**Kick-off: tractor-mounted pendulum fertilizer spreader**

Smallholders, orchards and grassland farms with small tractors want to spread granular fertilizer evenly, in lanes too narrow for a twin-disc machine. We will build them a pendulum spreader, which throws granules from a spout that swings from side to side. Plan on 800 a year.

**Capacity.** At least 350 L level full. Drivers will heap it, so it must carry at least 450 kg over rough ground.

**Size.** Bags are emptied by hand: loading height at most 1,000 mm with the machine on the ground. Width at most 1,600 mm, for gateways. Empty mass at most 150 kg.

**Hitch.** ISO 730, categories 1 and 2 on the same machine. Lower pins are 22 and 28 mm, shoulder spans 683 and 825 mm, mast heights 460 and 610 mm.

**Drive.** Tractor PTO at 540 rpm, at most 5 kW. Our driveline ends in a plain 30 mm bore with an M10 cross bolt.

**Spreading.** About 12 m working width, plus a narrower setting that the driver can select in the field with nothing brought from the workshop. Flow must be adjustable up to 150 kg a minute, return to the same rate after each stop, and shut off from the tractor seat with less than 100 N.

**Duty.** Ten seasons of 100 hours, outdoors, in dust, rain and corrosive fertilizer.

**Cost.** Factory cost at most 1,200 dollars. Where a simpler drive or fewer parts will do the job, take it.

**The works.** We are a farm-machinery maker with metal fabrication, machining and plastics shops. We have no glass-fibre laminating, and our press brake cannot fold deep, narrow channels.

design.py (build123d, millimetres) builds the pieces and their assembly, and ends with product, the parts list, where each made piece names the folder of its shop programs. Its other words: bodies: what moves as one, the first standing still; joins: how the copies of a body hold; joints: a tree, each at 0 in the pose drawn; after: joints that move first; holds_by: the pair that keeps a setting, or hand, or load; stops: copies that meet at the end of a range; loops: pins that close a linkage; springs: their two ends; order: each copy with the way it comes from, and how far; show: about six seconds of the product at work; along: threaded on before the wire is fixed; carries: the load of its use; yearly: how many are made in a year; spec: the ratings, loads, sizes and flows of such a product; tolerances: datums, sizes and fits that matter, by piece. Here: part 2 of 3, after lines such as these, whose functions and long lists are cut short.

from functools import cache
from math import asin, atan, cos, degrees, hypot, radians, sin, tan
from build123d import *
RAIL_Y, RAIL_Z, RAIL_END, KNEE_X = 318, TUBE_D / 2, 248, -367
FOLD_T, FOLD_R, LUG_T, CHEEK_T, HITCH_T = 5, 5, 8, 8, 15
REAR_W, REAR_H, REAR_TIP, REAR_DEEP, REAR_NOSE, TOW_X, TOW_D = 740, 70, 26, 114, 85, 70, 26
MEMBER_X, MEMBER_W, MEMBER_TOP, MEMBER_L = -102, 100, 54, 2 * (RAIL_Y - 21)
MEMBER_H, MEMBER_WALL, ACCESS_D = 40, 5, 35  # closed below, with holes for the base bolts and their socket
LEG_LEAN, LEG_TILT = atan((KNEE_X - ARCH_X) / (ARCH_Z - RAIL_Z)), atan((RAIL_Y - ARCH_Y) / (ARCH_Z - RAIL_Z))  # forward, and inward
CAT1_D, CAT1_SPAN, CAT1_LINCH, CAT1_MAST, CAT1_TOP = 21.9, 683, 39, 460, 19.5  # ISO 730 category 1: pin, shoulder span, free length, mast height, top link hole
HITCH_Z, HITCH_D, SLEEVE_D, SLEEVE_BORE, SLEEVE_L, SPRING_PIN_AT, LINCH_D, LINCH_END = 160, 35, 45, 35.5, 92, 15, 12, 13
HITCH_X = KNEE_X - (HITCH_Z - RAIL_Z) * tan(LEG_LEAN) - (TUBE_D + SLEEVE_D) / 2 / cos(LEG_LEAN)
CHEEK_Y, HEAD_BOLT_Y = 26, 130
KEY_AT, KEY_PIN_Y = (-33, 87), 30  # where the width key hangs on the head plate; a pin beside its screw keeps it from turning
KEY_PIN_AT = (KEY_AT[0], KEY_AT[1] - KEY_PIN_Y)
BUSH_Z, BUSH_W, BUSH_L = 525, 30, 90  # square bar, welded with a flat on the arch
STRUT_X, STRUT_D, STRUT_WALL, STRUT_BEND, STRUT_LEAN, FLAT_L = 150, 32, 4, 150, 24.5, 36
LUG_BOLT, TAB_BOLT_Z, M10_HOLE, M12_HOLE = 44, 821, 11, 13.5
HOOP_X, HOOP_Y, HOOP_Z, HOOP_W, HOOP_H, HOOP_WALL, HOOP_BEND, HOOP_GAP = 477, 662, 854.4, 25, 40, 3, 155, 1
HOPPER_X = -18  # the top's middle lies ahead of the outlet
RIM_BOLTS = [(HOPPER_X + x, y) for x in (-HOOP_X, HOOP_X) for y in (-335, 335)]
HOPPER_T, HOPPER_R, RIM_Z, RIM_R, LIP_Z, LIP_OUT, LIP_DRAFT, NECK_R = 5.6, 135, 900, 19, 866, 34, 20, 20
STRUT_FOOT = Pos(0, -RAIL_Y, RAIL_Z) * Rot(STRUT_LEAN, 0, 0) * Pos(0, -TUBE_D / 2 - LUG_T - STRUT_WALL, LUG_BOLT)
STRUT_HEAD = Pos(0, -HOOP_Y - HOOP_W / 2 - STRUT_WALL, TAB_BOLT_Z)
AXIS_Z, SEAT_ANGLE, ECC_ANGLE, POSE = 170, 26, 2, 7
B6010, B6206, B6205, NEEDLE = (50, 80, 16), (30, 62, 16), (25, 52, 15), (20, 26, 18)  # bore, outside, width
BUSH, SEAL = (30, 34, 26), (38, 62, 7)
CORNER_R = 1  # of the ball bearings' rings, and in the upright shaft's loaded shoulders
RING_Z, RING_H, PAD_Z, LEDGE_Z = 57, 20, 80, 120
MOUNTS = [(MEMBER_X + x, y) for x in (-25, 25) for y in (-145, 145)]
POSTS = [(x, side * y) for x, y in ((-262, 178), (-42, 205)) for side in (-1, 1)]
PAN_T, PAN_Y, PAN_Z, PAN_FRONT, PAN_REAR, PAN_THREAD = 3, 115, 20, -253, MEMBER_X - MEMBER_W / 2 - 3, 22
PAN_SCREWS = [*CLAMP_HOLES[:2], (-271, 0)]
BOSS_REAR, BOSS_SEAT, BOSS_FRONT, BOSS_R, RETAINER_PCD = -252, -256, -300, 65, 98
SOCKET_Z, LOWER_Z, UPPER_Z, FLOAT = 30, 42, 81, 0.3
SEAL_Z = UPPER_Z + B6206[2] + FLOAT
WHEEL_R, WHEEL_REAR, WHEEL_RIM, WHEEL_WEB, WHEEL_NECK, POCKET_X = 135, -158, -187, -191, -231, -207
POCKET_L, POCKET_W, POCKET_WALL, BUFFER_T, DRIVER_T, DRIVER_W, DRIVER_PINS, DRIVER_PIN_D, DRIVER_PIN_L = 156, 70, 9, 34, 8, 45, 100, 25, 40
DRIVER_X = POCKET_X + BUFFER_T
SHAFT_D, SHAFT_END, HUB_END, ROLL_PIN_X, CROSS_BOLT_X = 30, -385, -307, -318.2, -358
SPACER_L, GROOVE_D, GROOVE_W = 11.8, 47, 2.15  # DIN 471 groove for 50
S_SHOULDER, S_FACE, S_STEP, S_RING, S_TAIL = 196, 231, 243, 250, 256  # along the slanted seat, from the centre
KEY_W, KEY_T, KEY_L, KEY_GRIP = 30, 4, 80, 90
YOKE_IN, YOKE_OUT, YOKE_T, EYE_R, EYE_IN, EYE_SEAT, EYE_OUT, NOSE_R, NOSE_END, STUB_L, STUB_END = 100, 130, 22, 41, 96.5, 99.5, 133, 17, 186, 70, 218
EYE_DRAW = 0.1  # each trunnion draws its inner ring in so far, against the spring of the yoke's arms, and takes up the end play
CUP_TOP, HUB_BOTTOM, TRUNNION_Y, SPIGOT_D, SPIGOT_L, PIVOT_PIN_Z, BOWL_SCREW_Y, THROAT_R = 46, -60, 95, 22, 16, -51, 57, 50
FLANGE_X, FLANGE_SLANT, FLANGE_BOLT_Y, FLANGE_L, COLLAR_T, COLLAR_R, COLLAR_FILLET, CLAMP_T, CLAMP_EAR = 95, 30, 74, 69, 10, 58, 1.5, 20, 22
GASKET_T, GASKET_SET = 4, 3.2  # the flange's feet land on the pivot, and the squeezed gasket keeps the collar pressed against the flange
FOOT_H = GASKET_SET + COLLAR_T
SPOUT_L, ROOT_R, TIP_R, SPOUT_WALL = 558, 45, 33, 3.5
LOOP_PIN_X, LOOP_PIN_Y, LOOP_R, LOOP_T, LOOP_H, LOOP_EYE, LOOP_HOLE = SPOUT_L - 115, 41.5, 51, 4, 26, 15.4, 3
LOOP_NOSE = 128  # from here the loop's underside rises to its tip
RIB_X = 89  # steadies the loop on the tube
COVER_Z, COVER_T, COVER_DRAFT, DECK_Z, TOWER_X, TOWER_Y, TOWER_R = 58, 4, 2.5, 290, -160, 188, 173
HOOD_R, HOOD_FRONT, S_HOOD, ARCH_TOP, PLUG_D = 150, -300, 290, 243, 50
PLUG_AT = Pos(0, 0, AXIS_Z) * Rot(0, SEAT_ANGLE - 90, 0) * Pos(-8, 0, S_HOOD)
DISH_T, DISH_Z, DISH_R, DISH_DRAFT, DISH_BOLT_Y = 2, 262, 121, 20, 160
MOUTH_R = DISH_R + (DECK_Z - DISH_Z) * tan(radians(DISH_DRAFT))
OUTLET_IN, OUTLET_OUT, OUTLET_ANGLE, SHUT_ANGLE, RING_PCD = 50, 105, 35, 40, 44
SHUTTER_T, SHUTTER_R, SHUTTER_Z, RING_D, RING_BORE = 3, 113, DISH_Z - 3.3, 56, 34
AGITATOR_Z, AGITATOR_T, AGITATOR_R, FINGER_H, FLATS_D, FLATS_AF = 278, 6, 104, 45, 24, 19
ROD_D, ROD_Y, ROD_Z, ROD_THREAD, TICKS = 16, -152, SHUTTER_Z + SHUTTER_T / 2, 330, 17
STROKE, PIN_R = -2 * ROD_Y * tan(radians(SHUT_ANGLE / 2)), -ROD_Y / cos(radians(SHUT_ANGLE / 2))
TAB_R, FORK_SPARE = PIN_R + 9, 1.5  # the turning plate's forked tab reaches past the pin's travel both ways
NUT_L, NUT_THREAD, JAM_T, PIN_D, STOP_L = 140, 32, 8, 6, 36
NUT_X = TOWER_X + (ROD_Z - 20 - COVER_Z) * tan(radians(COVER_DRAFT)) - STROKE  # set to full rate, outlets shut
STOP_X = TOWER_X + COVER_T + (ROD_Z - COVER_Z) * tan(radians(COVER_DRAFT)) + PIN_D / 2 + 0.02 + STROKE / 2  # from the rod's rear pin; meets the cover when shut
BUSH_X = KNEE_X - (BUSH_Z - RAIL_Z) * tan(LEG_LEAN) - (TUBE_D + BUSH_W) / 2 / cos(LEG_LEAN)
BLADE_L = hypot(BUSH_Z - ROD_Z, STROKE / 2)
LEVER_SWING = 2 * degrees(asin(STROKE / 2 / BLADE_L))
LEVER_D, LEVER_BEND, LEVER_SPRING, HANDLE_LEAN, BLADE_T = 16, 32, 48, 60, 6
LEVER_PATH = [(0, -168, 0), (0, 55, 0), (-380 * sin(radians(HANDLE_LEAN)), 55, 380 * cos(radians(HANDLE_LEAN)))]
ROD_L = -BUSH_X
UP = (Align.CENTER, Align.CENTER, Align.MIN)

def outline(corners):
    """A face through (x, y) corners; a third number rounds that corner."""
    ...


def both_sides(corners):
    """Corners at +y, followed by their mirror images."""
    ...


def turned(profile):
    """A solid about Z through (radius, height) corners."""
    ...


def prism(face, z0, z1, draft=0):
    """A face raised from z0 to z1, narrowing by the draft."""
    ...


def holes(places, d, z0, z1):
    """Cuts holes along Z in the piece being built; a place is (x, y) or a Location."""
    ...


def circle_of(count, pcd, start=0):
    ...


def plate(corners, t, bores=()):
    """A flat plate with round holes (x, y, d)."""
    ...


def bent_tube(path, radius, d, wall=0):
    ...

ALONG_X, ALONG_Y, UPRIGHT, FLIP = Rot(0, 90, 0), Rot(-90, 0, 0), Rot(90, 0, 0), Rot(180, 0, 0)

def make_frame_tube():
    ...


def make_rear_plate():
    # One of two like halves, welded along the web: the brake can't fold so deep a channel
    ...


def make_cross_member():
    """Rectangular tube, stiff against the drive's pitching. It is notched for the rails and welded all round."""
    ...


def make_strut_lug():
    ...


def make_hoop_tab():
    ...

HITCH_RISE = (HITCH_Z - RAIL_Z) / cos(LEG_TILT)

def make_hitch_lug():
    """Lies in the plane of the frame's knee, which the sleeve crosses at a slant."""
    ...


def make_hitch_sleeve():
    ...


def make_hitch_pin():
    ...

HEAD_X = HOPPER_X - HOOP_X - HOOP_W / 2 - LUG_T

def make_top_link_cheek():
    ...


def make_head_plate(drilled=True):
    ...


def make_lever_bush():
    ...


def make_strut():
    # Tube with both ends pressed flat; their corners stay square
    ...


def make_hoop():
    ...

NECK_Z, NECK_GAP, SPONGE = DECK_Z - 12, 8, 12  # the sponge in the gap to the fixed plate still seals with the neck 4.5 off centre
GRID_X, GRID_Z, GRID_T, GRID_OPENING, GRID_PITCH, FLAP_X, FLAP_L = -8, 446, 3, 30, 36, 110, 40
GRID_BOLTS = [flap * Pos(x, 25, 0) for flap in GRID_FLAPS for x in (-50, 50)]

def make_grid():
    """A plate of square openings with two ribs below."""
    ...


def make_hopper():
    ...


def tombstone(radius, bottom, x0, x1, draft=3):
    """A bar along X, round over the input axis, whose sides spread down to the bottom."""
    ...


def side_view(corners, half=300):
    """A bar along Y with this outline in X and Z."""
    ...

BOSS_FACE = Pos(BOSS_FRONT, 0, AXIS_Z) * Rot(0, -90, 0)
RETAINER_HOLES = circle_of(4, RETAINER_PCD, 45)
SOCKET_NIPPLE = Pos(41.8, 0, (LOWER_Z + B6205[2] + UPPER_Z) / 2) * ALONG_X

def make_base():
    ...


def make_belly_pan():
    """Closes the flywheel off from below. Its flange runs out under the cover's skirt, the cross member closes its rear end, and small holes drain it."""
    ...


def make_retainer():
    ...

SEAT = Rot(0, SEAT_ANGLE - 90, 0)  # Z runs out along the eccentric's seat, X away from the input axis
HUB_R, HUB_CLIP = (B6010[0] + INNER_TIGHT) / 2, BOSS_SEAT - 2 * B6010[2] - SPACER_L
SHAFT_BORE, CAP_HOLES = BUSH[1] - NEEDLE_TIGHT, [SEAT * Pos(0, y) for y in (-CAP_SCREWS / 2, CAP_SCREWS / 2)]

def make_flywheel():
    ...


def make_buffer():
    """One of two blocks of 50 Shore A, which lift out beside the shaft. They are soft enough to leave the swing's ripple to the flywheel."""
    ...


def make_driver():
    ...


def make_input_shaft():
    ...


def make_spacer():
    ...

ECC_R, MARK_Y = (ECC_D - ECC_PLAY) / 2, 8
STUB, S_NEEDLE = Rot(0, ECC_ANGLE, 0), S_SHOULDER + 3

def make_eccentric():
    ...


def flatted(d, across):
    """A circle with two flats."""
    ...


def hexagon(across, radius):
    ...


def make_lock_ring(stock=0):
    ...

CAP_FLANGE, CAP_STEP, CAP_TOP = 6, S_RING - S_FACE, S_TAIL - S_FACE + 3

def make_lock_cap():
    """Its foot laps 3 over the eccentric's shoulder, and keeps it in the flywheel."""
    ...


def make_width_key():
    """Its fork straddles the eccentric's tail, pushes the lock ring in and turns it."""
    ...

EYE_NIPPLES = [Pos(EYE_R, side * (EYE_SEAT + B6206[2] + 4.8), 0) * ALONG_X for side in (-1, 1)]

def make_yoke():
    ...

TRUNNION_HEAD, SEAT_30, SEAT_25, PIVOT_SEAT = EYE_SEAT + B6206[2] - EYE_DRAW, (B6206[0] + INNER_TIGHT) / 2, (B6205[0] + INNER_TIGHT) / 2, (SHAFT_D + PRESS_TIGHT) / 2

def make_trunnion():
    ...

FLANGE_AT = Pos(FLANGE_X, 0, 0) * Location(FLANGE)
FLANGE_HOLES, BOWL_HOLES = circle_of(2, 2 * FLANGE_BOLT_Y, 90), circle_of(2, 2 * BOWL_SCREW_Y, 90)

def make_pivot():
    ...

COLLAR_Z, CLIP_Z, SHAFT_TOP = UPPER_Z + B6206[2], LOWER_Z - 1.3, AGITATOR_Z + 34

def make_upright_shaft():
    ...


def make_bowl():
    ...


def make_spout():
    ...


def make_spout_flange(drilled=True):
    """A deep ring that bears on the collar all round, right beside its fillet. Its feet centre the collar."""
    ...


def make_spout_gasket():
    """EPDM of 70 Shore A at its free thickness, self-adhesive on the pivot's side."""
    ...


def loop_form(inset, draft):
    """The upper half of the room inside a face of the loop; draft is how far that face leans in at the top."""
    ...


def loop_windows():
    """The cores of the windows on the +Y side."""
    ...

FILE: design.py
def make_tip_loop():
    with BuildPart() as part:
        add(loop_form(0, 0.25))
        add(loop_form(LOOP_T, -0.25), mode=Mode.SUBTRACT)
        add(side_view([(0, 0), (0, LOOP_EYE / 2), (8, LOOP_EYE / 2), (16, LOOP_H / 2), (200, LOOP_H / 2), (200, 0)]), mode=Mode.INTERSECT)
        for y in (-LOOP_PIN_Y, LOOP_PIN_Y):
            add(Pos(0, y) * turned([(0, 0), (4.6, 0), (4.45, LOOP_EYE / 2), (0, LOOP_EYE / 2)]))
        tube = ROOT_R + (TIP_R - ROOT_R) * (LOOP_PIN_X + RIB_X) / SPOUT_L + 0.2
        rib = prism(outline([(RIB_X + u * 1.5, y) for u, y in ((-1, tube), (1, tube), (1, LOOP_R - LOOP_T), (-1, LOOP_R - LOOP_T))]), 0, LOOP_H / 2, 0.6)
        add([rib, rib.mirror(Plane.XZ)])
        holes([(0, -LOOP_PIN_Y), (0, LOOP_PIN_Y)], 3.4, 0, LOOP_H)
        mirror(about=Plane.XY)
        add(side_view([(LOOP_NOSE, -LOOP_H / 2), (LOOP_NOSE + 30, -1), (LOOP_NOSE + 30, -LOOP_H / 2)]), mode=Mode.SUBTRACT)
        add([side * w for side in (Rot(), FLIP) for w in loop_windows()], mode=Mode.SUBTRACT)
    return part.part


# ---- Cover and metering

def tower_plan(inset):
    r, rear = TOWER_R - inset, radians(43)
    corner = (r - (TOWER_Y - inset) * sin(rear)) / cos(rear)
    with BuildSketch() as sketch:
        with BuildLine():
            arc = CenterArc((0, 0), r, -degrees(rear), 2 * degrees(rear))
            Polyline(arc @ 1, *both_sides([(corner, TOWER_Y - inset), (TOWER_X + inset, TOWER_Y - inset)]), arc @ 0)
        make_face()
        fillet(sketch.vertices().filter_by(lambda v: abs(v.Y) > TOWER_Y - inset - 1), 18 - inset)
    return sketch.sketch


def cover_block(plan, top, inset, radius=7):
    with BuildPart() as part:
        add(prism(plan, COVER_Z, top - inset, COVER_DRAFT))
        fillet(part.edges().group_by(Axis.Z)[-1], radius - inset)
    return part.part


@cache
def cover_form(inset):
    """All that lies inside the cover's outer skin (inset 0) or its inner skin (inset COVER_T)."""
    i, slope, seat = inset, tan(radians(COVER_DRAFT)), radians(SEAT_ANGLE)
    plan = lambda corners: offset(outline(both_sides(corners)), -i, mode=Mode.PRIVATE) if i else outline(both_sides(corners))
    skirt = plan([(HOOD_FRONT, 203, 16), (-108, 203, 8), (-92, 227, 16), (8, 227, 16), (70, 160, 16)])
    ribs = [plan([(x0, TOWER_Y + 9, 17), (x1, TOWER_Y + 9, 17)]) for x0, x1 in ((-122, -62), (-22, 36))]
    knee = (S_HOOD - i + (HOOD_FRONT + i) * cos(seat) - COVER_Z * slope * cos(seat) + AXIS_Z * sin(seat)) / (sin(seat) - slope * cos(seat))
    top = AXIS_Z + HOOD_R + 1
    with BuildPart() as hood:
        add(tombstone(HOOD_R - i, COVER_Z, HOOD_FRONT, TOWER_X + 30))
        add(side_view([(HOOD_FRONT + i, COVER_Z), (TOWER_X + 20 - i, COVER_Z), (TOWER_X + 20 - i, DECK_Z - 12), (TOWER_X + 13 - i, DECK_Z - 1), (TOWER_X + 10 - i, top),
                       (((top - AXIS_Z) * sin(seat) - S_HOOD + i) / cos(seat), top), (HOOD_FRONT + i + (knee - COVER_Z) * slope, knee)]), mode=Mode.INTERSECT)
    with BuildPart() as part:
        add(cover_block(tower_plan(i), DECK_Z, i))
        add(cover_block(skirt, LEDGE_Z + COVER_T, i, 5))
        add([cover_block(rib, DECK_Z - 8, i, 5) for rib in ribs])
        add(hood.part)
    return part.part


def cover_arch(grow=0):
    """The opening that the spout swings in."""
    corners = [(168 + grow, COVER_Z), (146 + grow, ARCH_TOP + grow, 50 + grow), (-146 - grow, ARCH_TOP + grow, 50 + grow), (-168 - grow, COVER_Z)]
    return Plane.YZ * prism(outline(corners), 40, 260)


def cover_slot():
    return tombstone(BOSS_R + 5, COVER_Z, HOOD_FRONT - 60, HOOD_FRONT + 25)


def cover_lip():
    # The brow over the arch fades out toward the foot
    return prism(tower_plan(-1.5), COVER_Z, DECK_Z, 0.6) & cover_arch(COVER_T)


ROD_HOLE, ROD_HOLE_D = Pos(TOWER_X, ROD_Y, ROD_Z) * ALONG_X, 22
DISH_HOLES = [(0, -DISH_BOLT_Y), (0, DISH_BOLT_Y)]
COVER_LIMITER = (10.5, 15, COVER_T)  # the M10 screws clamp through steel


def make_cover(drilled=True):
    with BuildPart() as part:
        add([cover_form(0), cover_lip()])
        add([cover_form(COVER_T), cover_arch(), cover_slot()], mode=Mode.SUBTRACT)
        add(turned([(0, DECK_Z - COVER_T), (MOUTH_R + 8.5, DECK_Z - COVER_T), (MOUTH_R + 8, DECK_Z), (0, DECK_Z)]), mode=Mode.SUBTRACT)
        holes(DISH_HOLES, COVER_LIMITER[1] + 0.3, DECK_Z - COVER_T, DECK_Z)
        holes(POSTS, COVER_LIMITER[1] + 0.3, LEDGE_Z, LEDGE_Z + COVER_T)
        if drilled:
            holes([PLUG_AT], PLUG_D, -COVER_T - 1, 0)
            holes([ROD_HOLE], ROD_HOLE_D, 0, 20)
    return part.part


GUARD = [(36, 0), (72, 0, 7), (92, 50, 30), (98, 178), (95, 178), (89, 50.6, 27), (69.8, 3, 4), (36, 3)]
GUARD_HOLE_D = 40  # for a socket on each end of the cross bolt
GUARD_HOLES = [Pos(side * 95, 0, BOSS_FRONT - FOLD_T - CROSS_BOLT_X) * Rot(0, side * 90, 0) for side in (-1, 1)]
LIMITER = (8.4, 12, 3)  # the screws clamp the retainer through steel


def make_pto_guard(drilled=True):
    with BuildPart() as part:
        add(turned(GUARD))
        holes(RETAINER_HOLES, LIMITER[1] + 0.3, 0, 3)
        if drilled:
            holes(GUARD_HOLES, GUARD_HOLE_D, -30, 0)
    return part.part


def outlets():
    """Three rounded sectors."""
    with BuildSketch() as one:
        Circle(OUTLET_OUT)
        Circle(OUTLET_IN, mode=Mode.SUBTRACT)
        add(outline([(0, 0), *[(200, s * 200 * tan(radians(OUTLET_ANGLE / 2))) for s in (-1, 1)]]), mode=Mode.INTERSECT)
        fillet(one.vertices(), 8)
    return [Rot(0, 0, a) * one.sketch for a in (0, 120, 240)]


def dish_skin(inset, reach):
    """The fixed plate's underside (inset 0) or top (inset DISH_T), from the axis out."""
    wall = (DISH_T - inset) * tan(radians(45 - DISH_DRAFT / 2))
    return [(0, DISH_Z + inset), (DISH_R + wall, DISH_Z + inset, 10 - inset), (MOUTH_R + wall, DECK_Z + inset, 8 + inset), (reach, DECK_Z + inset)]


DISH_EDGE = both_sides([(-145, 62, 60), (-30, 176, 20), (30, 176, 20), (150, 66, 80)])
RING_HOLES = circle_of(3, RING_PCD, 60)


def make_fixed_plate():
    with BuildPart() as part:
        add(turned(dish_skin(0, 200) + dish_skin(DISH_T, 200)[::-1]))
        add(prism(outline(DISH_EDGE), DISH_Z, DECK_Z + DISH_T), mode=Mode.INTERSECT)
        add([prism(o, DISH_Z, DISH_Z + DISH_T) for o in outlets()], mode=Mode.SUBTRACT)
        holes([(0, 0)], RING_BORE, DISH_Z, DECK_Z)
        holes(RING_HOLES, 5.5, DISH_Z, DECK_Z)
        holes(DISH_HOLES, M10_HOLE, DECK_Z, DECK_Z + DISH_T)
    return part.part


def make_turning_plate():
    """Drawn in the middle of its travel, with the tab toward -Y. The tab is forked, and slides onto the rod's pin."""
    with BuildPart() as part:
        with BuildSketch() as sketch:
            Circle(SHUTTER_R)
            add(outline([(-22, -100), (-10, -TAB_R, 3), (10, -TAB_R, 3), (22, -100)]))
            add([Rot(0, 0, -SHUT_ANGLE / 2) * o for o in outlets()], mode=Mode.SUBTRACT)
            Circle(RING_D / 2 + 0.25, mode=Mode.SUBTRACT)
            with Locations((0, -TAB_R)):
                SlotCenterToCenter(2 * (TAB_R + ROD_Y + FORK_SPARE), PIN_D + 0.5, 90, mode=Mode.SUBTRACT)
            fillet(sketch.vertices().sort_by_distance((0, -TAB_R, 0))[:2], 1.5)
        extrude(amount=SHUTTER_T)
    return part.part


PLATE_RING = [(RING_BORE / 2, -8), (35, -8), (35, SHUTTER_Z - DISH_Z - 0.2), (RING_D / 2, SHUTTER_Z - DISH_Z - 0.2), (RING_D / 2, 0), (RING_BORE / 2, 0)]


def make_plate_ring():
    with BuildPart() as part:
        add(turned(PLATE_RING))
        holes(RING_HOLES, 5.5, -8, 0)
    return part.part


SHAFT_CAP = [(29, 0), (32, 0), (31.4, 11, 4), (15, 11), (15, 8), (28.5, 8, 1)]


def make_shaft_cap():
    return turned(SHAFT_CAP)


ARM_W, AGITATOR_HUB, FINGER_BEND = 22, 26, 9


def agitator_hole():
    return flatted(FLATS_D + 0.2, FLATS_AF + 0.2)


def make_agitator():
    t, r = AGITATOR_T, FINGER_BEND
    arm = side_view([(0, 0), (AGITATOR_R, 0, r + t), (AGITATOR_R, FINGER_H), (AGITATOR_R - t, FINGER_H), (AGITATOR_R - t, t, r), (0, t)], ARM_W / 2)
    with BuildPart() as part:
        Cylinder(AGITATOR_HUB, t, align=UP)
        with PolarLocations(0, 3):
            add(arm)
        add(prism(agitator_hole(), 0, t), mode=Mode.SUBTRACT)
    return part.part


ROD_END, FORK_L, SCALE_Z = 8, 24, 6.5
TICK_X = [NUT_X - NUT_L - JAM_T + STROKE / 2 + k * STROKE / (TICKS - 1) for k in range(TICKS)]  # read at the jam nut


def make_metering_rod():
    with BuildPart() as part:
        add(ALONG_X * turned([(0, -ROD_L - ROD_END), (ROD_D / 2, -ROD_L - ROD_END), (ROD_D / 2, ROD_END), (0, ROD_END)]))
        Box(2 * FORK_L, ROD_D, SHUTTER_T + 1, mode=Mode.SUBTRACT)
        holes([(0, 0), Pos(STOP_X, 0) * ALONG_Y], PIN_D, -ROD_D, ROD_D)
        with Locations((-ROD_L, 0)):
            Box(2 * FORK_L, BLADE_T + 0.6, ROD_D, mode=Mode.SUBTRACT)
        holes([Pos(-ROD_L, 0) * ALONG_Y], 6.2, -ROD_D, ROD_D)
        with Locations(((TICK_X[0] + TICK_X[-1]) / 2, 0, SCALE_Z)):
            Box(STROKE + 12, ROD_D, 3, align=UP, mode=Mode.SUBTRACT)
        with Locations(*[(x, 0, SCALE_Z - 0.3) for x in TICK_X]):
            Box(1, ROD_D, 1, align=UP, mode=Mode.SUBTRACT)
    return part.part


def nut_form():
    with BuildPart() as part:
        add(turned([(0, 0), (20, 0), (19.8, 4), (16.5, 4), (15, 100), (11.5, NUT_L - NUT_THREAD + 2), (11, NUT_L), (0, NUT_L)]))
        with PolarLocations(0, 10):
            add(prism(outline([(13.6, -1.9), (19.5, -1.9, 1.5), (19.5, 1.9, 1.5), (13.6, 1.9)]), 3, 95, 0.55))
    return part.part


def nut_hollow():
    return turned([(0, 0), (13, 0), (11.6, 98), (8.2, NUT_L - NUT_THREAD), (0, NUT_L - NUT_THREAD)])


def make_setting_nut():
    with BuildPart() as part:
        add(nut_form())
        add(nut_hollow(), mode=Mode.SUBTRACT)
        holes([(0, 0)], ROD_D, 0, NUT_L)
    return part.part


def make_lever():
    return bent_tube(LEVER_PATH, LEVER_BEND, LEVER_D)

def make_blade():
    return plate([(-20, 22, 12), (20, 22, 12), (12, -BLADE_L - 12, 10), (-12, -BLADE_L - 12, 10)], BLADE_T, [(0, 0, LEVER_D + 0.2), (0, -BLADE_L, 6.2)])


def ring(bore, outside, height):
    return turned([(bore / 2, 0), (outside / 2, 0), (outside / 2, height), (bore / 2, height)])


def make_lever_spring():
    return ring(19, 31, LEVER_SPRING)


def make_lock_spring():
    return ring(23.4, 27, S_RING - S_FACE + 0.3)


# ---- Bought parts

HEADS = {5: (8, 4.7, 6.2), 6: (10, 4, 7), 8: (13, 5.3, 9.2), 10: (16, 6.4, 11.4), 12: (18, 7.5, 14.4), 16: (24, 8, 19.6)}  # across flats, head, lock nut


@cache
def bolt(d, length, button=False):
    with BuildPart() as part:
        add(turned([(0, -length), (d / 2, -length), (d / 2, 0), (0, 0)]))
        if button:
            r = {5: 4.75, 6: 5.25, 10: 8.75}[d]
            add(turned([(0, 0), (r, 0), (r, 0.2 * d), (0.35 * d, 0.55 * d), (0, 0.55 * d)]))
        else:
            add(prism(hexagon(HEADS[d][0], 0.5), 0, HEADS[d][1]))
    return part.part


@cache
def nut(d, thin=False):
    across, low, high = HEADS[d]
    with BuildPart() as part:
        add(prism(hexagon(across, 0.5), 0, low if thin else 0.75 * high))
        if not thin:
            Cylinder(0.45 * across, high, align=UP)
        holes([(0, 0)], d, 0, high)
    return part.part


def pin(d, length):
    return turned([(0, 0), (0.4 * d, 0), (d / 2, d / 10), (d / 2, length - d / 10), (0.4 * d, length), (0, length)])


def headed_pin(d, length):
    return turned([(0, -length), (0.4 * d, -length), (d / 2, d / 10 - length), (d / 2, 0), (0.9 * d, 0), (0.8 * d, 0.35 * d), (0.35 * d, 0.6 * d), (0, 0.6 * d)])


def wing_screw():
    return turned([(0, -10), (3, -10), (3, 0), (6.5, 0), (5, 8), (0, 8)]) + side_view([(-4, 2), (4, 2), (17, 12, 3), (10, 18, 3), (0, 7), (-10, 18, 3), (-17, 12, 3)], 1.2)


def flanged_bush(bore, outside, length):
    return turned([(bore / 2 + 0.03, -2), (21, -2), (21, 0), (outside / 2, 0), (outside / 2, length - 3), (outside / 2 - 0.4, length - 2), (bore / 2 + 0.03, length - 2)])


def inner(bore, outside, width):
    land = bore / 2 + 0.16 * (outside - bore)
    return turned([(bore / 2, 0, CORNER_R), (land, 0), (land, width), (bore / 2, width, CORNER_R)])


def outer(bore, outside, width):
    seal, land = bore / 2 + 0.16 * (outside - bore) + 0.1, outside / 2 - 0.16 * (outside - bore)
    return turned([(seal, 0.5), (land, 0.5), (land, 0), (outside / 2, 0), (outside / 2, width), (land, width), (land, width - 0.5), (seal, width - 0.5)])


def circlip(groove, outside, t):
    with BuildPart() as part:
        add(ring(groove, outside, t))
        Box(outside, 5, t, align=(Align.MIN, Align.CENTER, Align.MIN), mode=Mode.SUBTRACT)
    return part.part


def sealing_cap(d, width):
    return turned([(0, 0), (0, -2), (d / 2 - 2, -2), (d / 2 - 2, -width), (d / 2, -width), (d / 2, 0)])


def plug(d):
    r = d / 2 - 0.05
    return turned([(0, 0), (r - 2, 0), (r - 2, -10), (r - 0.6, -10), (r + 0.5, -COVER_T - 1.3), (r, -COVER_T), (r, 0), (r + 3, 0), (r + 3, 2.5), (0, 2.5)])


def nipple():
    return turned([(0, -6), (4, -6), (4, 0), (5, 0), (5, 3.5), (2.4, 5), (2.4, 7), (3.25, 8.5), (2.4, 11), (0, 11)])


def neck_seal():
    """Square strip of closed-cell EPDM (ASTM D1056 2A1), which takes up no water, at its free size: the hopper's neck squeezes it from 12 to 7.5."""
    foot = NECK_Z - 4
    wall = Pos(DISH_R + (foot - DISH_Z - DISH_T) * tan(radians(DISH_DRAFT)), foot) * Rot(0, 0, -DISH_DRAFT)
    return turned([tuple((wall * Pos(corner)).position)[:2] for corner in ((0, 0), (0, SPONGE), (-SPONGE, SPONGE), (-SPONGE, 0))])


def grip():
    return turned([(7.75, -105), (13, -105), (12, -95), (13.5, -40), (12, 4, 5), (0, 4), (0, 0), (7.75, 0)])


# Where the moving bodies stand
CONE = radians(SEAT_ANGLE + ECC_ANGLE)
CRANK = asin(tan(radians(POSE)) / tan(CONE))
CENTRE = Pos(0, 0, AXIS_Z)
wheel, pendulum = CENTRE * Rot(degrees(CRANK), 0, 0), CENTRE * Rot(0, 0, POSE)
seat, yoke = wheel * SEAT, pendulum * Rot(0, degrees(asin(sin(CONE) * cos(CRANK))), 0)
spout, clamp = pendulum * Pos(FLANGE_X + GASKET_SET / cos(radians(FLANGE_SLANT)), 0, 0), pendulum * FLANGE_AT
lever = Pos(BUSH_X, ROD_Y, BUSH_Z) * Rot(0, LEVER_SWING / 2, 0)
rod, shutter = Pos(-STROKE / 2, ROD_Y, ROD_Z), Pos(0, 0, SHUTTER_Z) * Rot(0, 0, -SHUT_ANGLE / 2)
sides = [Rot(), Rot(0, 0, 180)]
struts = [side * Pos(x, 0, 0) for side in sides for x in (-STRUT_X, STRUT_X)]

strut_bolts = [s * end * UPRIGHT for end in (STRUT_FOOT, STRUT_HEAD) for s in struts]
tab_bolts = strut_bolts[4:] + [Pos(HEAD_X + LUG_T - STRUT_WALL, y, TAB_BOLT_Z) * Rot(90, -90, 0, ordering=Extrinsic.XZY) for y in (-HEAD_BOLT_Y, HEAD_BOLT_Y)]
hitches = [Pos(HITCH_X, -CAT1_SPAN / 2, HITCH_Z) * ALONG_Y, Pos(HITCH_X, CAT1_SPAN / 2, HITCH_Z) * UPRIGHT]
head = Pos(HEAD_X, 0, TAB_BOLT_Z) * Rot(0, -90, 0)
eyes = [ALONG_Y, UPRIGHT]
spindle = lever * Pos(0, -BLADE_T / 2, 0) * UPRIGHT
z = lambda height: Pos(0, 0, height)

if __name__ == "__main__":
    strut, lug, tab, cheek, hitch_lug = make_strut(), make_strut_lug(), make_hoop_tab(), make_top_link_cheek(), make_hitch_lug()
    rear_plate, sleeve, hitch_pin, trunnion = make_rear_plate(), make_hitch_sleeve(), make_hitch_pin(), make_trunnion()
    washer8, washer10, washer12, washer16 = ring(8.4, 16, 1.6), ring(10.5, 20, 2), ring(13, 24, 2.5), ring(17, 30, 3)
    buffer, lock_washer = make_buffer(), ring(13, 19.5, 2.5)
    assembly = Compound(children=[
        Pos() * make_frame_tube(),  # Frame tube
        *[Pos(RAIL_END, 0, REAR_H / 2) * side * rear_plate for side in (FLIP, Rot())],  # Rear plate
        Pos(MEMBER_X, 0, 0) * make_cross_member(),  # Cross member
        *[p * z(-STRUT_WALL - LUG_T) * lug for p in strut_bolts[:4]],  # Strut lug
        *[Pos(HITCH_X, s * RAIL_Y, RAIL_Z) * Rot(90 + s * degrees(LEG_TILT), 0, 0) * Pos(0, HITCH_RISE, -HITCH_T / 2) * hitch_lug for s in (-1, 1)],  # Hitch lug
        *[p * sleeve for p in hitches],  # Hitch sleeve
        *[p * hitch_pin for p in hitches],  # Hitch pin
        *[p * z(SLEEVE_L - SPRING_PIN_AT) * ALONG_Y * z(-SLEEVE_D / 2) * pin(8, SLEEVE_D) for p in hitches],  # Hitch spring pin
        *[Pos(0, y, 0) * UPRIGHT * cheek for y in (-CHEEK_Y, CHEEK_Y + CHEEK_T)],  # Top link cheek
        head * z(-LUG_T) * make_head_plate(),  # Head plate
        head * Pos(*KEY_PIN_AT, -LUG_T) * pin(PIN_D, 16),  # Key pin
        head * Pos(KEY_AT) * make_width_key(),  # Width key
        head * Pos(*KEY_AT, KEY_T) * wing_screw(),  # Key screw
        spindle * Rot(0, 0, LEVER_SWING / 2 + degrees(LEG_LEAN)) * make_lever_bush(),  # Lever bush
        *[p * strut for p in struts],  # Strut
        Pos(HOPPER_X, 0, HOOP_Z) * make_hoop(),  # Hoop
        *[p * z(-STRUT_WALL - LUG_T) * tab for p in tab_bolts],  # Hoop tab
        *[p * z(-STRUT_WALL - LUG_T) * FLIP * bolt(10, 30, True) for p in strut_bolts[:4] + tab_bolts],  # Frame bolt
        *[p * z(STRUT_WALL) * nut(10) for p in strut_bolts],  # Strut nut
        *[p * z(LUG_T - STRUT_WALL) * nut(10) for p in tab_bolts[4:]],  # Head nut
        Pos() * make_hopper(),  # Hopper
        *[Pos(x, y, RIM_Z) * washer10 for x, y in RIM_BOLTS],  # Rim washer
        *[Pos(x, y, RIM_Z + 2) * bolt(10, 65, True) for x, y in RIM_BOLTS],  # Rim bolt
        *[Pos(x, y, HOOP_Z) * FLIP * nut(10) for x, y in RIM_BOLTS],  # Rim nut
        Pos() * make_grid(),  # Grid
        *[p * z(GRID_T) * bolt(10, 25) for p in GRID_BOLTS],  # Grid bolt
        *[p * z(-HOPPER_T) * FLIP * washer10 for p in GRID_BOLTS],  # Grid washer
        *[p * z(-HOPPER_T - 2) * FLIP * nut(10) for p in GRID_BOLTS],  # Grid nut
        Pos() * make_base(),  # Base
        *[Pos(x, y, MEMBER_TOP - MEMBER_WALL) * FLIP * lock_washer for x, y in MOUNTS],  # Wedge lock washer
        *[Pos(x, y, MEMBER_TOP - MEMBER_WALL - 2.5) * FLIP * bolt(12, 30) for x, y in MOUNTS],  # Base bolt
        Pos() * make_belly_pan(),  # Belly pan
        *[Pos(x, y, RING_Z - PAN_T) * FLIP * washer10 for x, y in PAN_SCREWS],  # Pan washer
        *[Pos(x, y, RING_Z - PAN_T - 2) * FLIP * bolt(10, 25) for x, y in PAN_SCREWS],  # Pan screw
        *[CENTRE * ALONG_X * z(x) * outer(*B6010) for x in (BOSS_SEAT - B6010[2], HUB_CLIP)],  # Hub bearing outer
        *[CENTRE * ALONG_X * z(x) * inner(*B6010) for x in (BOSS_SEAT - B6010[2], HUB_CLIP)],  # Hub bearing inner
        CENTRE * ALONG_X * z(HUB_CLIP + B6010[2]) * make_spacer(),  # Spacer
        CENTRE * ALONG_X * z(HUB_CLIP - GROOVE_W + 0.1) * circlip(GROOVE_D, 57.2, 2),  # Hub circlip
        BOSS_FACE * make_retainer(),  # Retainer
        BOSS_FACE * z(FOLD_T) * make_pto_guard(),  # PTO guard
        *[BOSS_FACE * Pos(x, y, FOLD_T) * ring(*LIMITER) for x, y in RETAINER_HOLES],  # Limiter
        *[BOSS_FACE * Pos(x, y, FOLD_T + 3) * washer8 for x, y in RETAINER_HOLES],  # Guard washer
        *[BOSS_FACE * Pos(x, y, FOLD_T + 4.6) * bolt(8, 25) for x, y in RETAINER_HOLES],  # Guard screw
        wheel * make_flywheel(),  # Flywheel
        *[wheel * ALONG_X * end * flanged_bush(*BUSH) for end in (z(HUB_END), z(POCKET_X) * FLIP)],  # Hub bush
        *[wheel * Plane.YZ.offset(POCKET_X).location * side * buffer for side in sides],  # Buffer
        wheel * Plane.YZ.offset(DRIVER_X).location * make_driver(),  # Driver
        *[wheel * Pos(DRIVER_X + DRIVER_T - DRIVER_PIN_L, y, 0) * ALONG_X * pin(DRIVER_PIN_D, DRIVER_PIN_L) for y in (-DRIVER_PINS / 2, DRIVER_PINS / 2)],  # Driver pin
        wheel * ALONG_X * make_input_shaft(),  # Input shaft
        wheel * ALONG_X * z(HUB_END - 6) * ring(31, 56, 4),  # Thrust washer
        wheel * Pos(ROLL_PIN_X, -27.5, 0) * ALONG_Y * pin(10, 55),  # Roll pin
        seat * make_eccentric(),  # Eccentric
        seat * STUB * z(S_NEEDLE) * ring(NEEDLE[0] + 0.04, *NEEDLE[1:]),  # Needle bearing
        *[p * nipple() for p in (seat * z(S_TAIL), SOCKET_NIPPLE, *[yoke * n for n in EYE_NIPPLES])],  # Grease nipple
        seat * z(S_FACE - 0.3) * make_lock_spring(),  # Lock spring
        seat * z(S_RING) * make_lock_ring(),  # Lock ring
        seat * z(S_FACE) * Rot(0, 0, 90) * make_lock_cap(),  # Lock cap
        *[wheel * p * z(S_FACE + CAP_FLANGE) * ring(8.7, 13.5, 2.5) for p in CAP_HOLES],  # Cap washer
        *[wheel * p * z(S_FACE + CAP_FLANGE + 2.5) * bolt(8, 25) for p in CAP_HOLES],  # Cap screw
        yoke * make_yoke(),  # Yoke
        yoke * ALONG_X * z(-STUB_END) * pin(NEEDLE[0], STUB_L),  # Stub
        *[yoke * p * z(EYE_SEAT) * outer(*B6206) for p in eyes],  # Eye bearing outer
        *[pendulum * p * z(EYE_SEAT - EYE_DRAW) * inner(*B6206) for p in eyes],  # Eye bearing inner
        *[pendulum * p * trunnion for p in eyes],  # Trunnion
        *[pendulum * p * z(TRUNNION_HEAD + 4) * washer12 for p in eyes],  # Trunnion washer
        *[pendulum * p * z(TRUNNION_HEAD + 6.5) * bolt(12, 60) for p in eyes],  # Trunnion bolt
        *[yoke * e * z(EYE_OUT) * sealing_cap(B6206[1], 8) for e in eyes],  # Sealing cap
        pendulum * make_pivot(),  # Pivot
        pendulum * z(-AXIS_Z) * make_upright_shaft(),  # Upright shaft
        pendulum * z(PIVOT_PIN_Z) * ALONG_X * z(-25) * pin(8, 50),  # Pivot pin
        z(UPPER_Z) * outer(*B6206),  # Upper bearing outer
        z(UPPER_Z) * inner(*B6206),  # Upper bearing inner
        z(LOWER_Z) * outer(*B6205),  # Lower bearing outer
        z(LOWER_Z) * inner(*B6205),  # Lower bearing inner
        z(SEAL_Z) * ring(*SEAL),  # Shaft seal
        z(SOCKET_Z) * FLIP * sealing_cap(B6205[1], 7),  # Bottom cap
        z(CLIP_Z + 0.05) * circlip(23.9, 30, 1.2),  # Circlip
        pendulum * z(CUP_TOP) * make_bowl(),  # Bowl
        *[pendulum * Pos(x, y, CUP_TOP + 3) * bolt(6, 16, True) for x, y in BOWL_HOLES],  # Bowl screw
        clamp * Pos(GASKET_SET * tan(radians(FLANGE_SLANT)), 0) * make_spout_gasket(),  # Spout gasket
        spout * make_spout(),  # Spout
        clamp * z(FOOT_H) * make_spout_flange(),  # Spout flange
        *[clamp * Pos(x, y, FOOT_H + CLAMP_EAR) * washer12 for x, y in FLANGE_HOLES],  # Spout washer
        *[clamp * Pos(x, y, FOOT_H + CLAMP_EAR + 2.5) * bolt(12, 55) for x, y in FLANGE_HOLES],  # Spout bolt
        spout * Pos(LOOP_PIN_X, 0, 0) * make_tip_loop(),  # Tip loop
        *[spout * Pos(LOOP_PIN_X, y, LOOP_EYE / 2 + 3.3) * headed_pin(LOOP_HOLE, 25) for y in (-LOOP_PIN_Y, LOOP_PIN_Y)],  # Loop pin
        Pos() * make_cover(),  # Cover
        PLUG_AT * plug(PLUG_D),  # Plug
        *[Pos(x, y, level) * ring(*COVER_LIMITER) for places, level in ((POSTS, LEDGE_Z), (DISH_HOLES, DECK_Z - COVER_T)) for x, y in places],  # Cover limiter
        *[Pos(x, y, LEDGE_Z + COVER_T) * washer10 for x, y in POSTS],  # Cover washer
        *[Pos(x, y, LEDGE_Z + COVER_T + 2) * bolt(10, 25) for x, y in POSTS],  # Cover screw
        Pos() * make_fixed_plate(),  # Fixed plate
        Pos() * neck_seal(),  # Neck seal
        *[Pos(x, y, DECK_Z - COVER_T) * FLIP * washer10 for x, y in DISH_HOLES],  # Plate washer

        *[Pos(x, y, DECK_Z - COVER_T - 2) * FLIP * bolt(10, 25) for x, y in DISH_HOLES],  # Plate bolt
        *[Pos(x, y, DECK_Z + DISH_T) * nut(10) for x, y in DISH_HOLES],  # Plate nut
        shutter * make_turning_plate(),  # Turning plate
        z(DISH_Z) * make_plate_ring(),  # Plate ring
        *[Pos(x, y, DISH_Z + DISH_T) * bolt(5, 20, True) for x, y in RING_HOLES],  # Ring screw
        *[Pos(x, y, DISH_Z - 8) * FLIP * nut(5) for x, y in RING_HOLES],  # Ring nut
        z(DISH_Z + DISH_T) * make_shaft_cap(),  # Shaft cap
        pendulum * z(AGITATOR_Z - AXIS_Z) * make_agitator(),  # Agitator
        z(AGITATOR_Z + AGITATOR_T) * washer16,  # Agitator washer
        z(AGITATOR_Z + AGITATOR_T + 3) * nut(16),  # Agitator nut
        rod * make_metering_rod(),  # Metering rod
        rod * z(-ROD_D / 2) * pin(PIN_D, ROD_D),  # Rod pin
        rod * Pos(STOP_X, -STOP_L / 2) * ALONG_Y * pin(PIN_D, STOP_L),  # Stop pin
        Pos(NUT_X, ROD_Y, ROD_Z) * Rot(0, -90, 0) * make_setting_nut(),  # Setting nut
        Pos(NUT_X - NUT_L, ROD_Y, ROD_Z) * Rot(0, -90, 0) * nut(16, True),  # Jam nut
        rod * Pos(-ROD_L, -ROD_D / 2, 0) * UPRIGHT * bolt(6, 25),  # Rod bolt
        rod * Pos(-ROD_L, ROD_D / 2, 0) * ALONG_Y * nut(6),  # Rod nut
        lever * make_lever(),  # Lever
        spindle * z(-BLADE_T) * make_blade(),  # Blade
        lever * Pos(LEVER_PATH[2]) * Rot(0, -HANDLE_LEAN, 0) * grip(),  # Grip
        spindle * z(BUSH_L) * make_lever_spring(),  # Lever spring
        spindle * z(BUSH_L + LEVER_SPRING) * washer16,  # Lever washer
        spindle * z(BUSH_L + LEVER_SPRING + 3) * nut(16),  # Lever nut
    ])

STEEL, S355, STAINLESS, IRON, PAINT, BLACK, ZINC = "mild steel S235", "structural steel S355", "stainless steel 304", "ductile iron", "#c0281e paint", "black plastic", "zinc steel"
MADE = {(STEEL, PAINT): "Rear plate, Cross member, Top link cheek, Lever bush, Belly pan", (S355, PAINT): "Frame tube, Strut lug, Hitch lug, Hitch sleeve, Head plate, Strut, Hoop, Hoop tab",
        (STEEL, ZINC): "Retainer, Spacer, Width key", ("cast steel", ZINC): "Lock cap", (S355, ZINC): "Input shaft, Driver, Lever, Blade", ("steel C45", ZINC): "Hitch pin, Eccentric, Trunnion",
        (IRON, "black paint"): "Base, Yoke, Pivot", ("cast iron", "black paint"): "Flywheel", ("aluminium A356", "aluminium"): "Spout flange",
        ("stainless steel 17-4PH", "stainless steel"): "Upright shaft", (STAINLESS, "stainless steel"): "Grid, Fixed plate, Turning plate, Agitator, Metering rod, Lock ring, Lock spring", ("spring steel", ZINC): "Lever spring",
        ("HDPE", "#c0281e plastic"): "Hopper", ("PP", BLACK): "Cover, PTO guard", ("PA6", "white plastic"): "Spout, Setting nut", ("PA6", "grey plastic"): "Tip loop",
        ("PA6-GF30", BLACK): "Bowl", ("acetal (POM)", BLACK): "Plate ring, Shaft cap", ("rubber NR", "black rubber"): "Buffer", ("rubber EPDM", "black rubber"): "Spout gasket"}
# Screws with neither lock nut nor wedge lock washer are set with thread lock, which the joins leave out
# The nuts of the rod bolt, of the grid bolts (through plastic) and of the rim bolts (through plastic and the hollow hoop) are only run up snug
STANDARD = {"ISO7380 M10x30": "Frame bolt", "ISO7380 M10x65": "Rim bolt", "ISO7380 M6x16": "Bowl screw", "ISO7380 M5x20": "Ring screw",
            "ISO4017 M12x30": "Base bolt", "ISO4017 M12x60": "Trunnion bolt", "ISO4017 M12x55": "Spout bolt", "ISO4017 M10x25": "Cover screw, Plate bolt, Pan screw, Grid bolt",
            "ISO4017 M8x25": "Guard screw, Cap screw", "ISO4017 M6x25": "Rod bolt",
            "ISO7040 M10": "Strut nut, Head nut, Rim nut, Plate nut, Grid nut", "ISO7040 M16": "Agitator nut, Lever nut", "ISO7040 M6": "Rod nut",
            "ISO7040 M5": "Ring nut", "ISO4035 M16": "Jam nut", "ISO7089 M8": "Guard washer", "ISO7089 M10": "Rim washer, Cover washer, Plate washer, Pan washer, Grid washer",
            "ISO7089 M12": "Trunnion washer, Spout washer", "ISO7089 M16": "Agitator washer, Lever washer", "ISO2338 25x40": "Driver pin"}
# Bearings with one seal have their open side toward their grease nipple; the hub's bearings and bushes need no grease
UNITS = {"sealed ball bearing 6010-2RS-C3": "Hub bearing outer, Hub bearing inner", "ball bearing 6205-RS-C3": "Lower bearing outer, Lower bearing inner",
         "ball bearing 6206-RS-C3": "Eye bearing outer, Eye bearing inner, Upper bearing outer, Upper bearing inner", "needle bearing HK2018-RS": "Needle bearing",
         "PTFE-lined flanged bush 30x34x26": "Hub bush", "compression limiter 10.5x15x4": "Cover limiter",
         "hardened and ground shaft 20h6x70": "Stub", "spring pin ISO 8752 8x45": "Hitch spring pin", "spring pin ISO 8752 8x50": "Pivot pin", "spring pin ISO 8752 10x55": "Roll pin",
         "spring pin ISO 8752 6x16": "Rod pin, Key pin", "spring pin ISO 8752 6x36": "Stop pin", "round-head grooved pin 3x25": "Loop pin",
         "washer ISO 7089 30": "Thrust washer", "wedge lock washer DIN 25201 M12": "Wedge lock washer", "wedge lock washer DIN 25201 M8": "Cap washer",
         "compression limiter 8.4x12x3": "Limiter"}
# Stainless where they lie in fertilizer or on a stainless piece; their nuts go on with anti-seize paste
IN_FERTILIZER = "Ring screw, Ring nut, Agitator washer, Agitator nut, Bowl screw, Rod pin, Stop pin, Loop pin, Key pin, Plate bolt, Plate washer, Plate nut, Cover limiter, Rod bolt, Rod nut, Jam nut, Grid bolt, Grid washer, Grid nut"
pieces = {name: {"folder": name.lower().replace(" ", "_"), "material": material, "finish": finish} for (material, finish), names in MADE.items() for name in names.split(", ")}
pieces |= {name: {"bought": part, "finish": "zinc flake steel"} for part, names in STANDARD.items() for name in names.split(", ")}
pieces |= {name: {"bought": part, "finish": "steel"} for part, names in UNITS.items() for name in names.split(", ")}

pieces |= {name: {**pieces[name], "material": STAINLESS, "finish": "stainless steel"} for name in IN_FERTILIZER.split(", ")}
pieces |= {"Circlip": {"bought": "circlip DIN 471 25x1.2", "finish": "blackened steel"},
           "Hub circlip": {"bought": "circlip DIN 471 50x2", "finish": "blackened steel"},
           "Neck seal": {"bought": "self-adhesive closed-cell EPDM sponge strip 12x12", "material": "foam", "finish": "black rubber"},
           "Shaft seal": {"bought": "shaft seal 38x62x7", "material": "rubber NBR", "finish": "black rubber"},
           "Sealing cap": {"bought": "sealing cap 62x8", "material": "rubber NBR", "finish": "black rubber"},
           "Bottom cap": {"bought": "sealing cap 52x7", "material": "rubber NBR", "finish": "black rubber"},
           "Key screw": {"bought": "wing screw DIN 316 M6x10", "finish": ZINC, "threads": [{"male": True, "d": 6, "pitch": 1, "from": [0, 0, 0], "to": [0, 0, -10]}]},
           "Plug": {"bought": "snap-in hole plug 50", "material": "LDPE", "finish": BLACK},
           "Grip": {"bought": "handle grip 16x110", "material": "rubber EPDM", "finish": "black rubber"},
           "Grease nipple": {"bought": "grease nipple DIN 71412 M8x1.25", "finish": ZINC, "threads": [{"male": True, "d": 8, "pitch": 1.25, "from": [0, 0, 0], "to": [0, 0, -6]}]}}
pieces["Metering rod"]["threads"] = [{"male": True, "d": ROD_D, "pitch": 2, "from": [-ROD_L - ROD_END, 0, 0], "to": [ROD_THREAD - ROD_L - ROD_END, 0, 0]}]
pieces["Setting nut"]["threads"] = [{"male": False, "d": ROD_D, "pitch": 2, "from": [0, 0, NUT_L], "to": [0, 0, NUT_L - NUT_THREAD]}]


def each(name, count):
    return [f"{name}-{k + 1}" for k in range(count)]


def one(names):
    return [f"{name}-1" for name in names.split(", ")]


def way(place, *direction):
    """A direction of a placed piece, in the product's axes; its Z if none is given."""
    return list((place * Pos(direction or (0, 0, 1))).position - place.position)


def put(copies, direction, travel):
    return {"put": one(copies) if isinstance(copies, str) else copies, "from": direction, "travel": travel}


def put_each(name, places, travel, sign=1):
    return [put([copy], way(place, 0, 0, sign), travel) for copy, place in zip(each(name, len(places)), places)]


def group(name, first, *steps):
    return {"group": name, "steps": [{"put": one(first)}, *steps]}


def rings(name, k=1):
    return [f"{name} bearing outer-{k}", f"{name} bearing inner-{k}"]


ABOVE, BELOW, FRONT, REAR, LEFT, RIGHT = [0, 0, 1], [0, 0, -1], [-1, 0, 0], [1, 0, 0], [0, -1, 0], [0, 1, 0]
OUT, STUB_OUT, ORIGIN = way(seat), way(seat * STUB), list(CENTRE.position)
ORDER = [
    group("frame", "Frame tube", put("Cross member", REAR, 400), put("Rear plate", REAR, 20), put(["Rear plate-2"], REAR, 130), *put_each("Strut lug", strut_bolts[:4], 30), put(each("Hitch sleeve", 2), FRONT, 40),
          put(each("Hitch lug", 2), FRONT, 90), put(each("Top link cheek", 2), [-0.6, 0, 0.8], 60), put("Head plate", REAR, 30), put("Lever bush", FRONT, 40)),
    {"put": ["@frame"]}, put("Key pin", FRONT, 20), *put_each("Hitch pin", hitches, 180, -1), put(each("Hitch spring pin", 2), BELOW, 50),
    group("eccentric", "Eccentric", put("Needle bearing", way(seat * STUB, 0, 0, -1), 25), put("Grease nipple", OUT, 10)),
    group("flywheel", "Flywheel", put("Hub bush", FRONT, 30), put(["Hub bush-2"], REAR, 75), put(["@eccentric"], OUT, 45), put("Lock spring", OUT, 45), put("Lock ring", OUT, 25), put("Lock cap", OUT, 45),
          put(each("Cap washer", 2), OUT, 25), put(each("Cap screw", 2), OUT, 30), put(each("Buffer", 2), REAR, 60)),
    group("input", "Input shaft", put("Driver", REAR, 20), put(each("Driver pin", 2), REAR, 45)),
    group("yoke", "Yoke", put("Stub", STUB_OUT, 50), put(each("Grease nipple", 4)[2:], way(yoke, *REAR), 10)),
    # The eye bearings are pressed on their trunnions first
    *[{"group": f"trunnion {k}", "steps": [{"put": [f"Trunnion-{k}"]}, put(rings("Eye", k), way(pendulum * e, 0, 0, -1), 40)]} for k, e in enumerate(eyes, 1)],
    group("pivot", "Pivot", put("Upright shaft", BELOW, 210), put("Pivot pin", way(pendulum, *FRONT), 55)),
    group("rod", "Metering rod", put("Rod pin", ABOVE, 20)),  # the pin lies flush, and passes the cover's hole
    group("cover", "Cover", put("Fixed plate", ABOVE, 65), put("Neck seal", ABOVE, 25), put(each("Cover limiter", 6)[4:], BELOW, 235),
          put(each("Plate washer", 2), BELOW, 230), put(each("Plate bolt", 2), BELOW, 245), put(each("Plate nut", 2), ABOVE, 20),
          put(["@rod"], FRONT, 260), put("Stop pin", RIGHT, 40), {"put": one("Turning plate"), "path": [way(shutter, 0, 30, 0), [0, 0, -210]]},
          put("Plate ring", BELOW, 210), put(each("Ring screw", 3), ABOVE, 50), put(each("Ring nut", 3), BELOW, 200),
          put("Setting nut", FRONT, 285), put("Jam nut", FRONT, 145), put("Plug", way(PLUG_AT), 15)),
    group("drive", "Base", put(rings("Upper"), ABOVE, 30), put("Shaft seal", ABOVE, 15), put(["Grease nipple-2"], REAR, 10), put(rings("Hub"), FRONT, 50),
          {"put": ["@flywheel"], "path": [[65, 0, 0], [0, 0, 220]]}, put("Spacer", FRONT, 40), put(rings("Hub", 2), FRONT, 30), put("Hub circlip", FRONT, 15),
          put(["@input"], REAR, 240), put("Thrust washer", FRONT, 90), put("Roll pin", way(wheel * ALONG_Y), 60),
          {"put": ["@yoke"], "path": [way(seat * STUB, 0, 0, -50), [0, 0, 220]]}, put(["@pivot"], ABOVE, 280),  # a sleeve through the land backs the upper inner ring
          put(rings("Lower"), BELOW, 35), put("Circlip", BELOW, 20), put("Bottom cap", BELOW, 10),
          *[put([f"@trunnion {k}"], way(pendulum * e), 58) for k, e in enumerate(eyes, 1)], *put_each("Trunnion washer", [pendulum * e for e in eyes], 20),
          *put_each("Trunnion bolt", [pendulum * e for e in eyes], 75), *put_each("Sealing cap", [yoke * e for e in eyes], 15),
          put("Bowl", ABOVE, 100), put(each("Bowl screw", 2), ABOVE, 110), put("Retainer", FRONT, 90),
          put(["@cover"], ABOVE, 260), *[{"put": [copy], "path": [[0, 0, 30], [0, y / 2, 0]]} for name in ("Cover limiter", "Cover washer", "Cover screw") for copy, (x, y) in zip(each(name, 4), POSTS)],
          put("PTO guard", FRONT, 260), put(each("Limiter", 4), FRONT, 185), put(each("Guard washer", 4), FRONT, 185), put(each("Guard screw", 4), FRONT, 205),
          put("Shaft cap", ABOVE, 50), put("Agitator", ABOVE, 50), put("Agitator washer", ABOVE, 45), put("Agitator nut", ABOVE, 45)),
    {"put": ["@drive"], "path": [[0, 0, 60], [900, 0, 0]]}, put(each("Wedge lock washer", 4), BELOW, 50), put(each("Base bolt", 4), BELOW, 80),
    put("Belly pan", BELOW, 50), put(each("Pan washer", 3), BELOW, 20), put(each("Pan screw", 3), BELOW, 45),
    group("lever", "Lever", put("Blade", LEFT, 170), put("Grip", way(lever * Rot(0, -HANDLE_LEAN, 0)), 110)),
    {**put(["@lever"], RIGHT, 170), "turn": {"at": list(lever.position), "axis": RIGHT, "angle": 6}},
    put("Lever spring", LEFT, 75), put("Lever washer", LEFT, 35), put("Lever nut", LEFT, 30), put("Rod bolt", LEFT, 30), put("Rod nut", RIGHT, 15),
    *put_each("Strut", strut_bolts[:4], 30), *put_each("Frame bolt", strut_bolts[:4], 35, -1), *put_each("Strut nut", strut_bolts[:4], 20),
    group("hoop", "Hoop", put(each("Hoop tab", 6), BELOW, 20)), put(["@hoop"], ABOVE, 80),
    *put_each("Frame bolt", strut_bolts[:4] + tab_bolts, 35, -1)[4:], *put_each("Strut nut", strut_bolts, 20)[4:], put(each("Head nut", 2), FRONT, 20),
    put("Hopper", ABOVE, 630), put(each("Rim washer", 4), ABOVE, 10), put(each("Rim bolt", 4), ABOVE, 70), put(each("Rim nut", 4), BELOW, 20),
    put("Grid", ABOVE, 480), *put_each("Grid bolt", GRID_BOLTS, 40), *put_each("Grid washer", GRID_BOLTS, 20, -1), *put_each("Grid nut", GRID_BOLTS, 30, -1),
    put("Spout gasket", way(clamp), 20), put("Spout", way(pendulum, 1, 0, 0), 140), put("Spout flange", way(pendulum, 1, 0, 0), 640),
    put(each("Spout washer", 2), way(clamp), 10), put(each("Spout bolt", 2), way(clamp), 60),
    put("Tip loop", way(pendulum, 1, 0, 0), 130), put(each("Loop pin", 2), ABOVE, 30), put("Width key", FRONT, 20), put("Key screw", FRONT, 15)]

WELDS = [("Frame tube-1", copy) for copy in one("Cross member, Lever bush") + each("Rear plate", 2) + each("Strut lug", 4) + each("Hitch lug", 2) + each("Hitch sleeve", 2) + each("Top link cheek", 2)]  # all MIG
WELDS += [*zip(each("Hitch lug", 2), each("Hitch sleeve", 2)), *[("Head plate-1", c) for c in each("Top link cheek", 2)], *[("Hoop-1", c) for c in each("Hoop tab", 6)],
          *[("Driver-1", c) for c in one("Input shaft") + each("Driver pin", 2)], each("Rear plate", 2), one("Lever, Blade")]
# Spring pins, grooved pins, seal and sealing caps grip by their own oversize, and are drawn at their holes' sizes
PRESSED = [*zip(each("Hitch spring pin", 2), each("Hitch sleeve", 2)), *[("Spout-1", c) for c in each("Loop pin", 2)],
           *[("Base-1", c) for c in each("Hub bearing outer", 2) + one("Upper bearing outer, Lower bearing outer, Shaft seal, Bottom cap")], *[("Flywheel-1", c) for c in each("Hub bearing inner", 2) + each("Hub bush", 2)],
           *[("Yoke-1", c) for c in each("Eye bearing outer", 2) + each("Sealing cap", 2) + one("Stub")], *zip(each("Trunnion", 2), each("Eye bearing inner", 2)),
           *[("Upright shaft-1", c) for c in one("Pivot, Upper bearing inner, Lower bearing inner")],
           one("Pivot, Pivot pin"), one("Input shaft, Roll pin"), one("Eccentric, Needle bearing"), one("Metering rod, Rod pin"), one("Metering rod, Stop pin"), one("Head plate, Key pin"), one("Lever, Grip")]
# The drive's axes must meet within about 0.1, or the needles run on their ends. Each piece: its datum face and datum seat, then the seats that are placed from them
IN_LINE = {"Base": [(MEMBER_X - 15, -145, MEMBER_TOP), (0, 0, LOWER_Z + 8), (0, 0, UPPER_Z + 8), (BOSS_SEAT - 8, 0, AXIS_Z)],
           "Pivot": [(17.5, 0, HUB_BOTTOM), (0, 0, HUB_BOTTOM + 20), (0, TRUNNION_Y - 8, 0), (0, 8 - TRUNNION_Y, 0)],
           "Yoke": [(36, EYE_OUT, 0), (0, EYE_SEAT + 8, 0), (0, -EYE_SEAT - 8, 0), (8 - NOSE_END, 0, 0)],
           "Flywheel": [(BOSS_SEAT, HUB_R + 2, 0), (BOSS_SEAT - 8, HUB_R, 0), (SEAT * z(S_FACE - 8)).position],
           "Eccentric": [(23, 0, S_SHOULDER), (ECC_R, 0, S_NEEDLE), (STUB * z(S_NEEDLE + 8)).position]}
TOLERANCES = {name: {"datums": [list(face), list(first)], "features": [{"at": list(p), "position": 0.1} for p in seats]} for name, (face, first, *seats) in IN_LINE.items()}
# Seats under the swing's reversing load. These bands on their drawn sizes come to about K7 for the outer rings, and s6 in the pivot's hub
for name, seats in (("Base", 2), ("Yoke", 1)):
    for feature in TOLERANCES[name]["features"][:seats]:
        feature["size"] = "JS7"
    TOLERANCES[name]["features"].append({"at": TOLERANCES[name]["datums"][1], "size": "JS7"})
TOLERANCES["Upright shaft"] = {"features": [{"at": [PIVOT_SEAT, 0, AXIS_Z + HUB_BOTTOM + 20], "size": "js6"}]}
NUT_TURN = 360 / 2  # degrees for each mm of the M16 thread
JAM_TRAVEL = NUT_X - NUT_L - JAM_T + STROKE / 2 + ROD_L - 16  # up to the blade

product = {
    "name": "Tractor-mounted pendulum fertilizer spreader", "yearly": 800, "pieces": pieces,
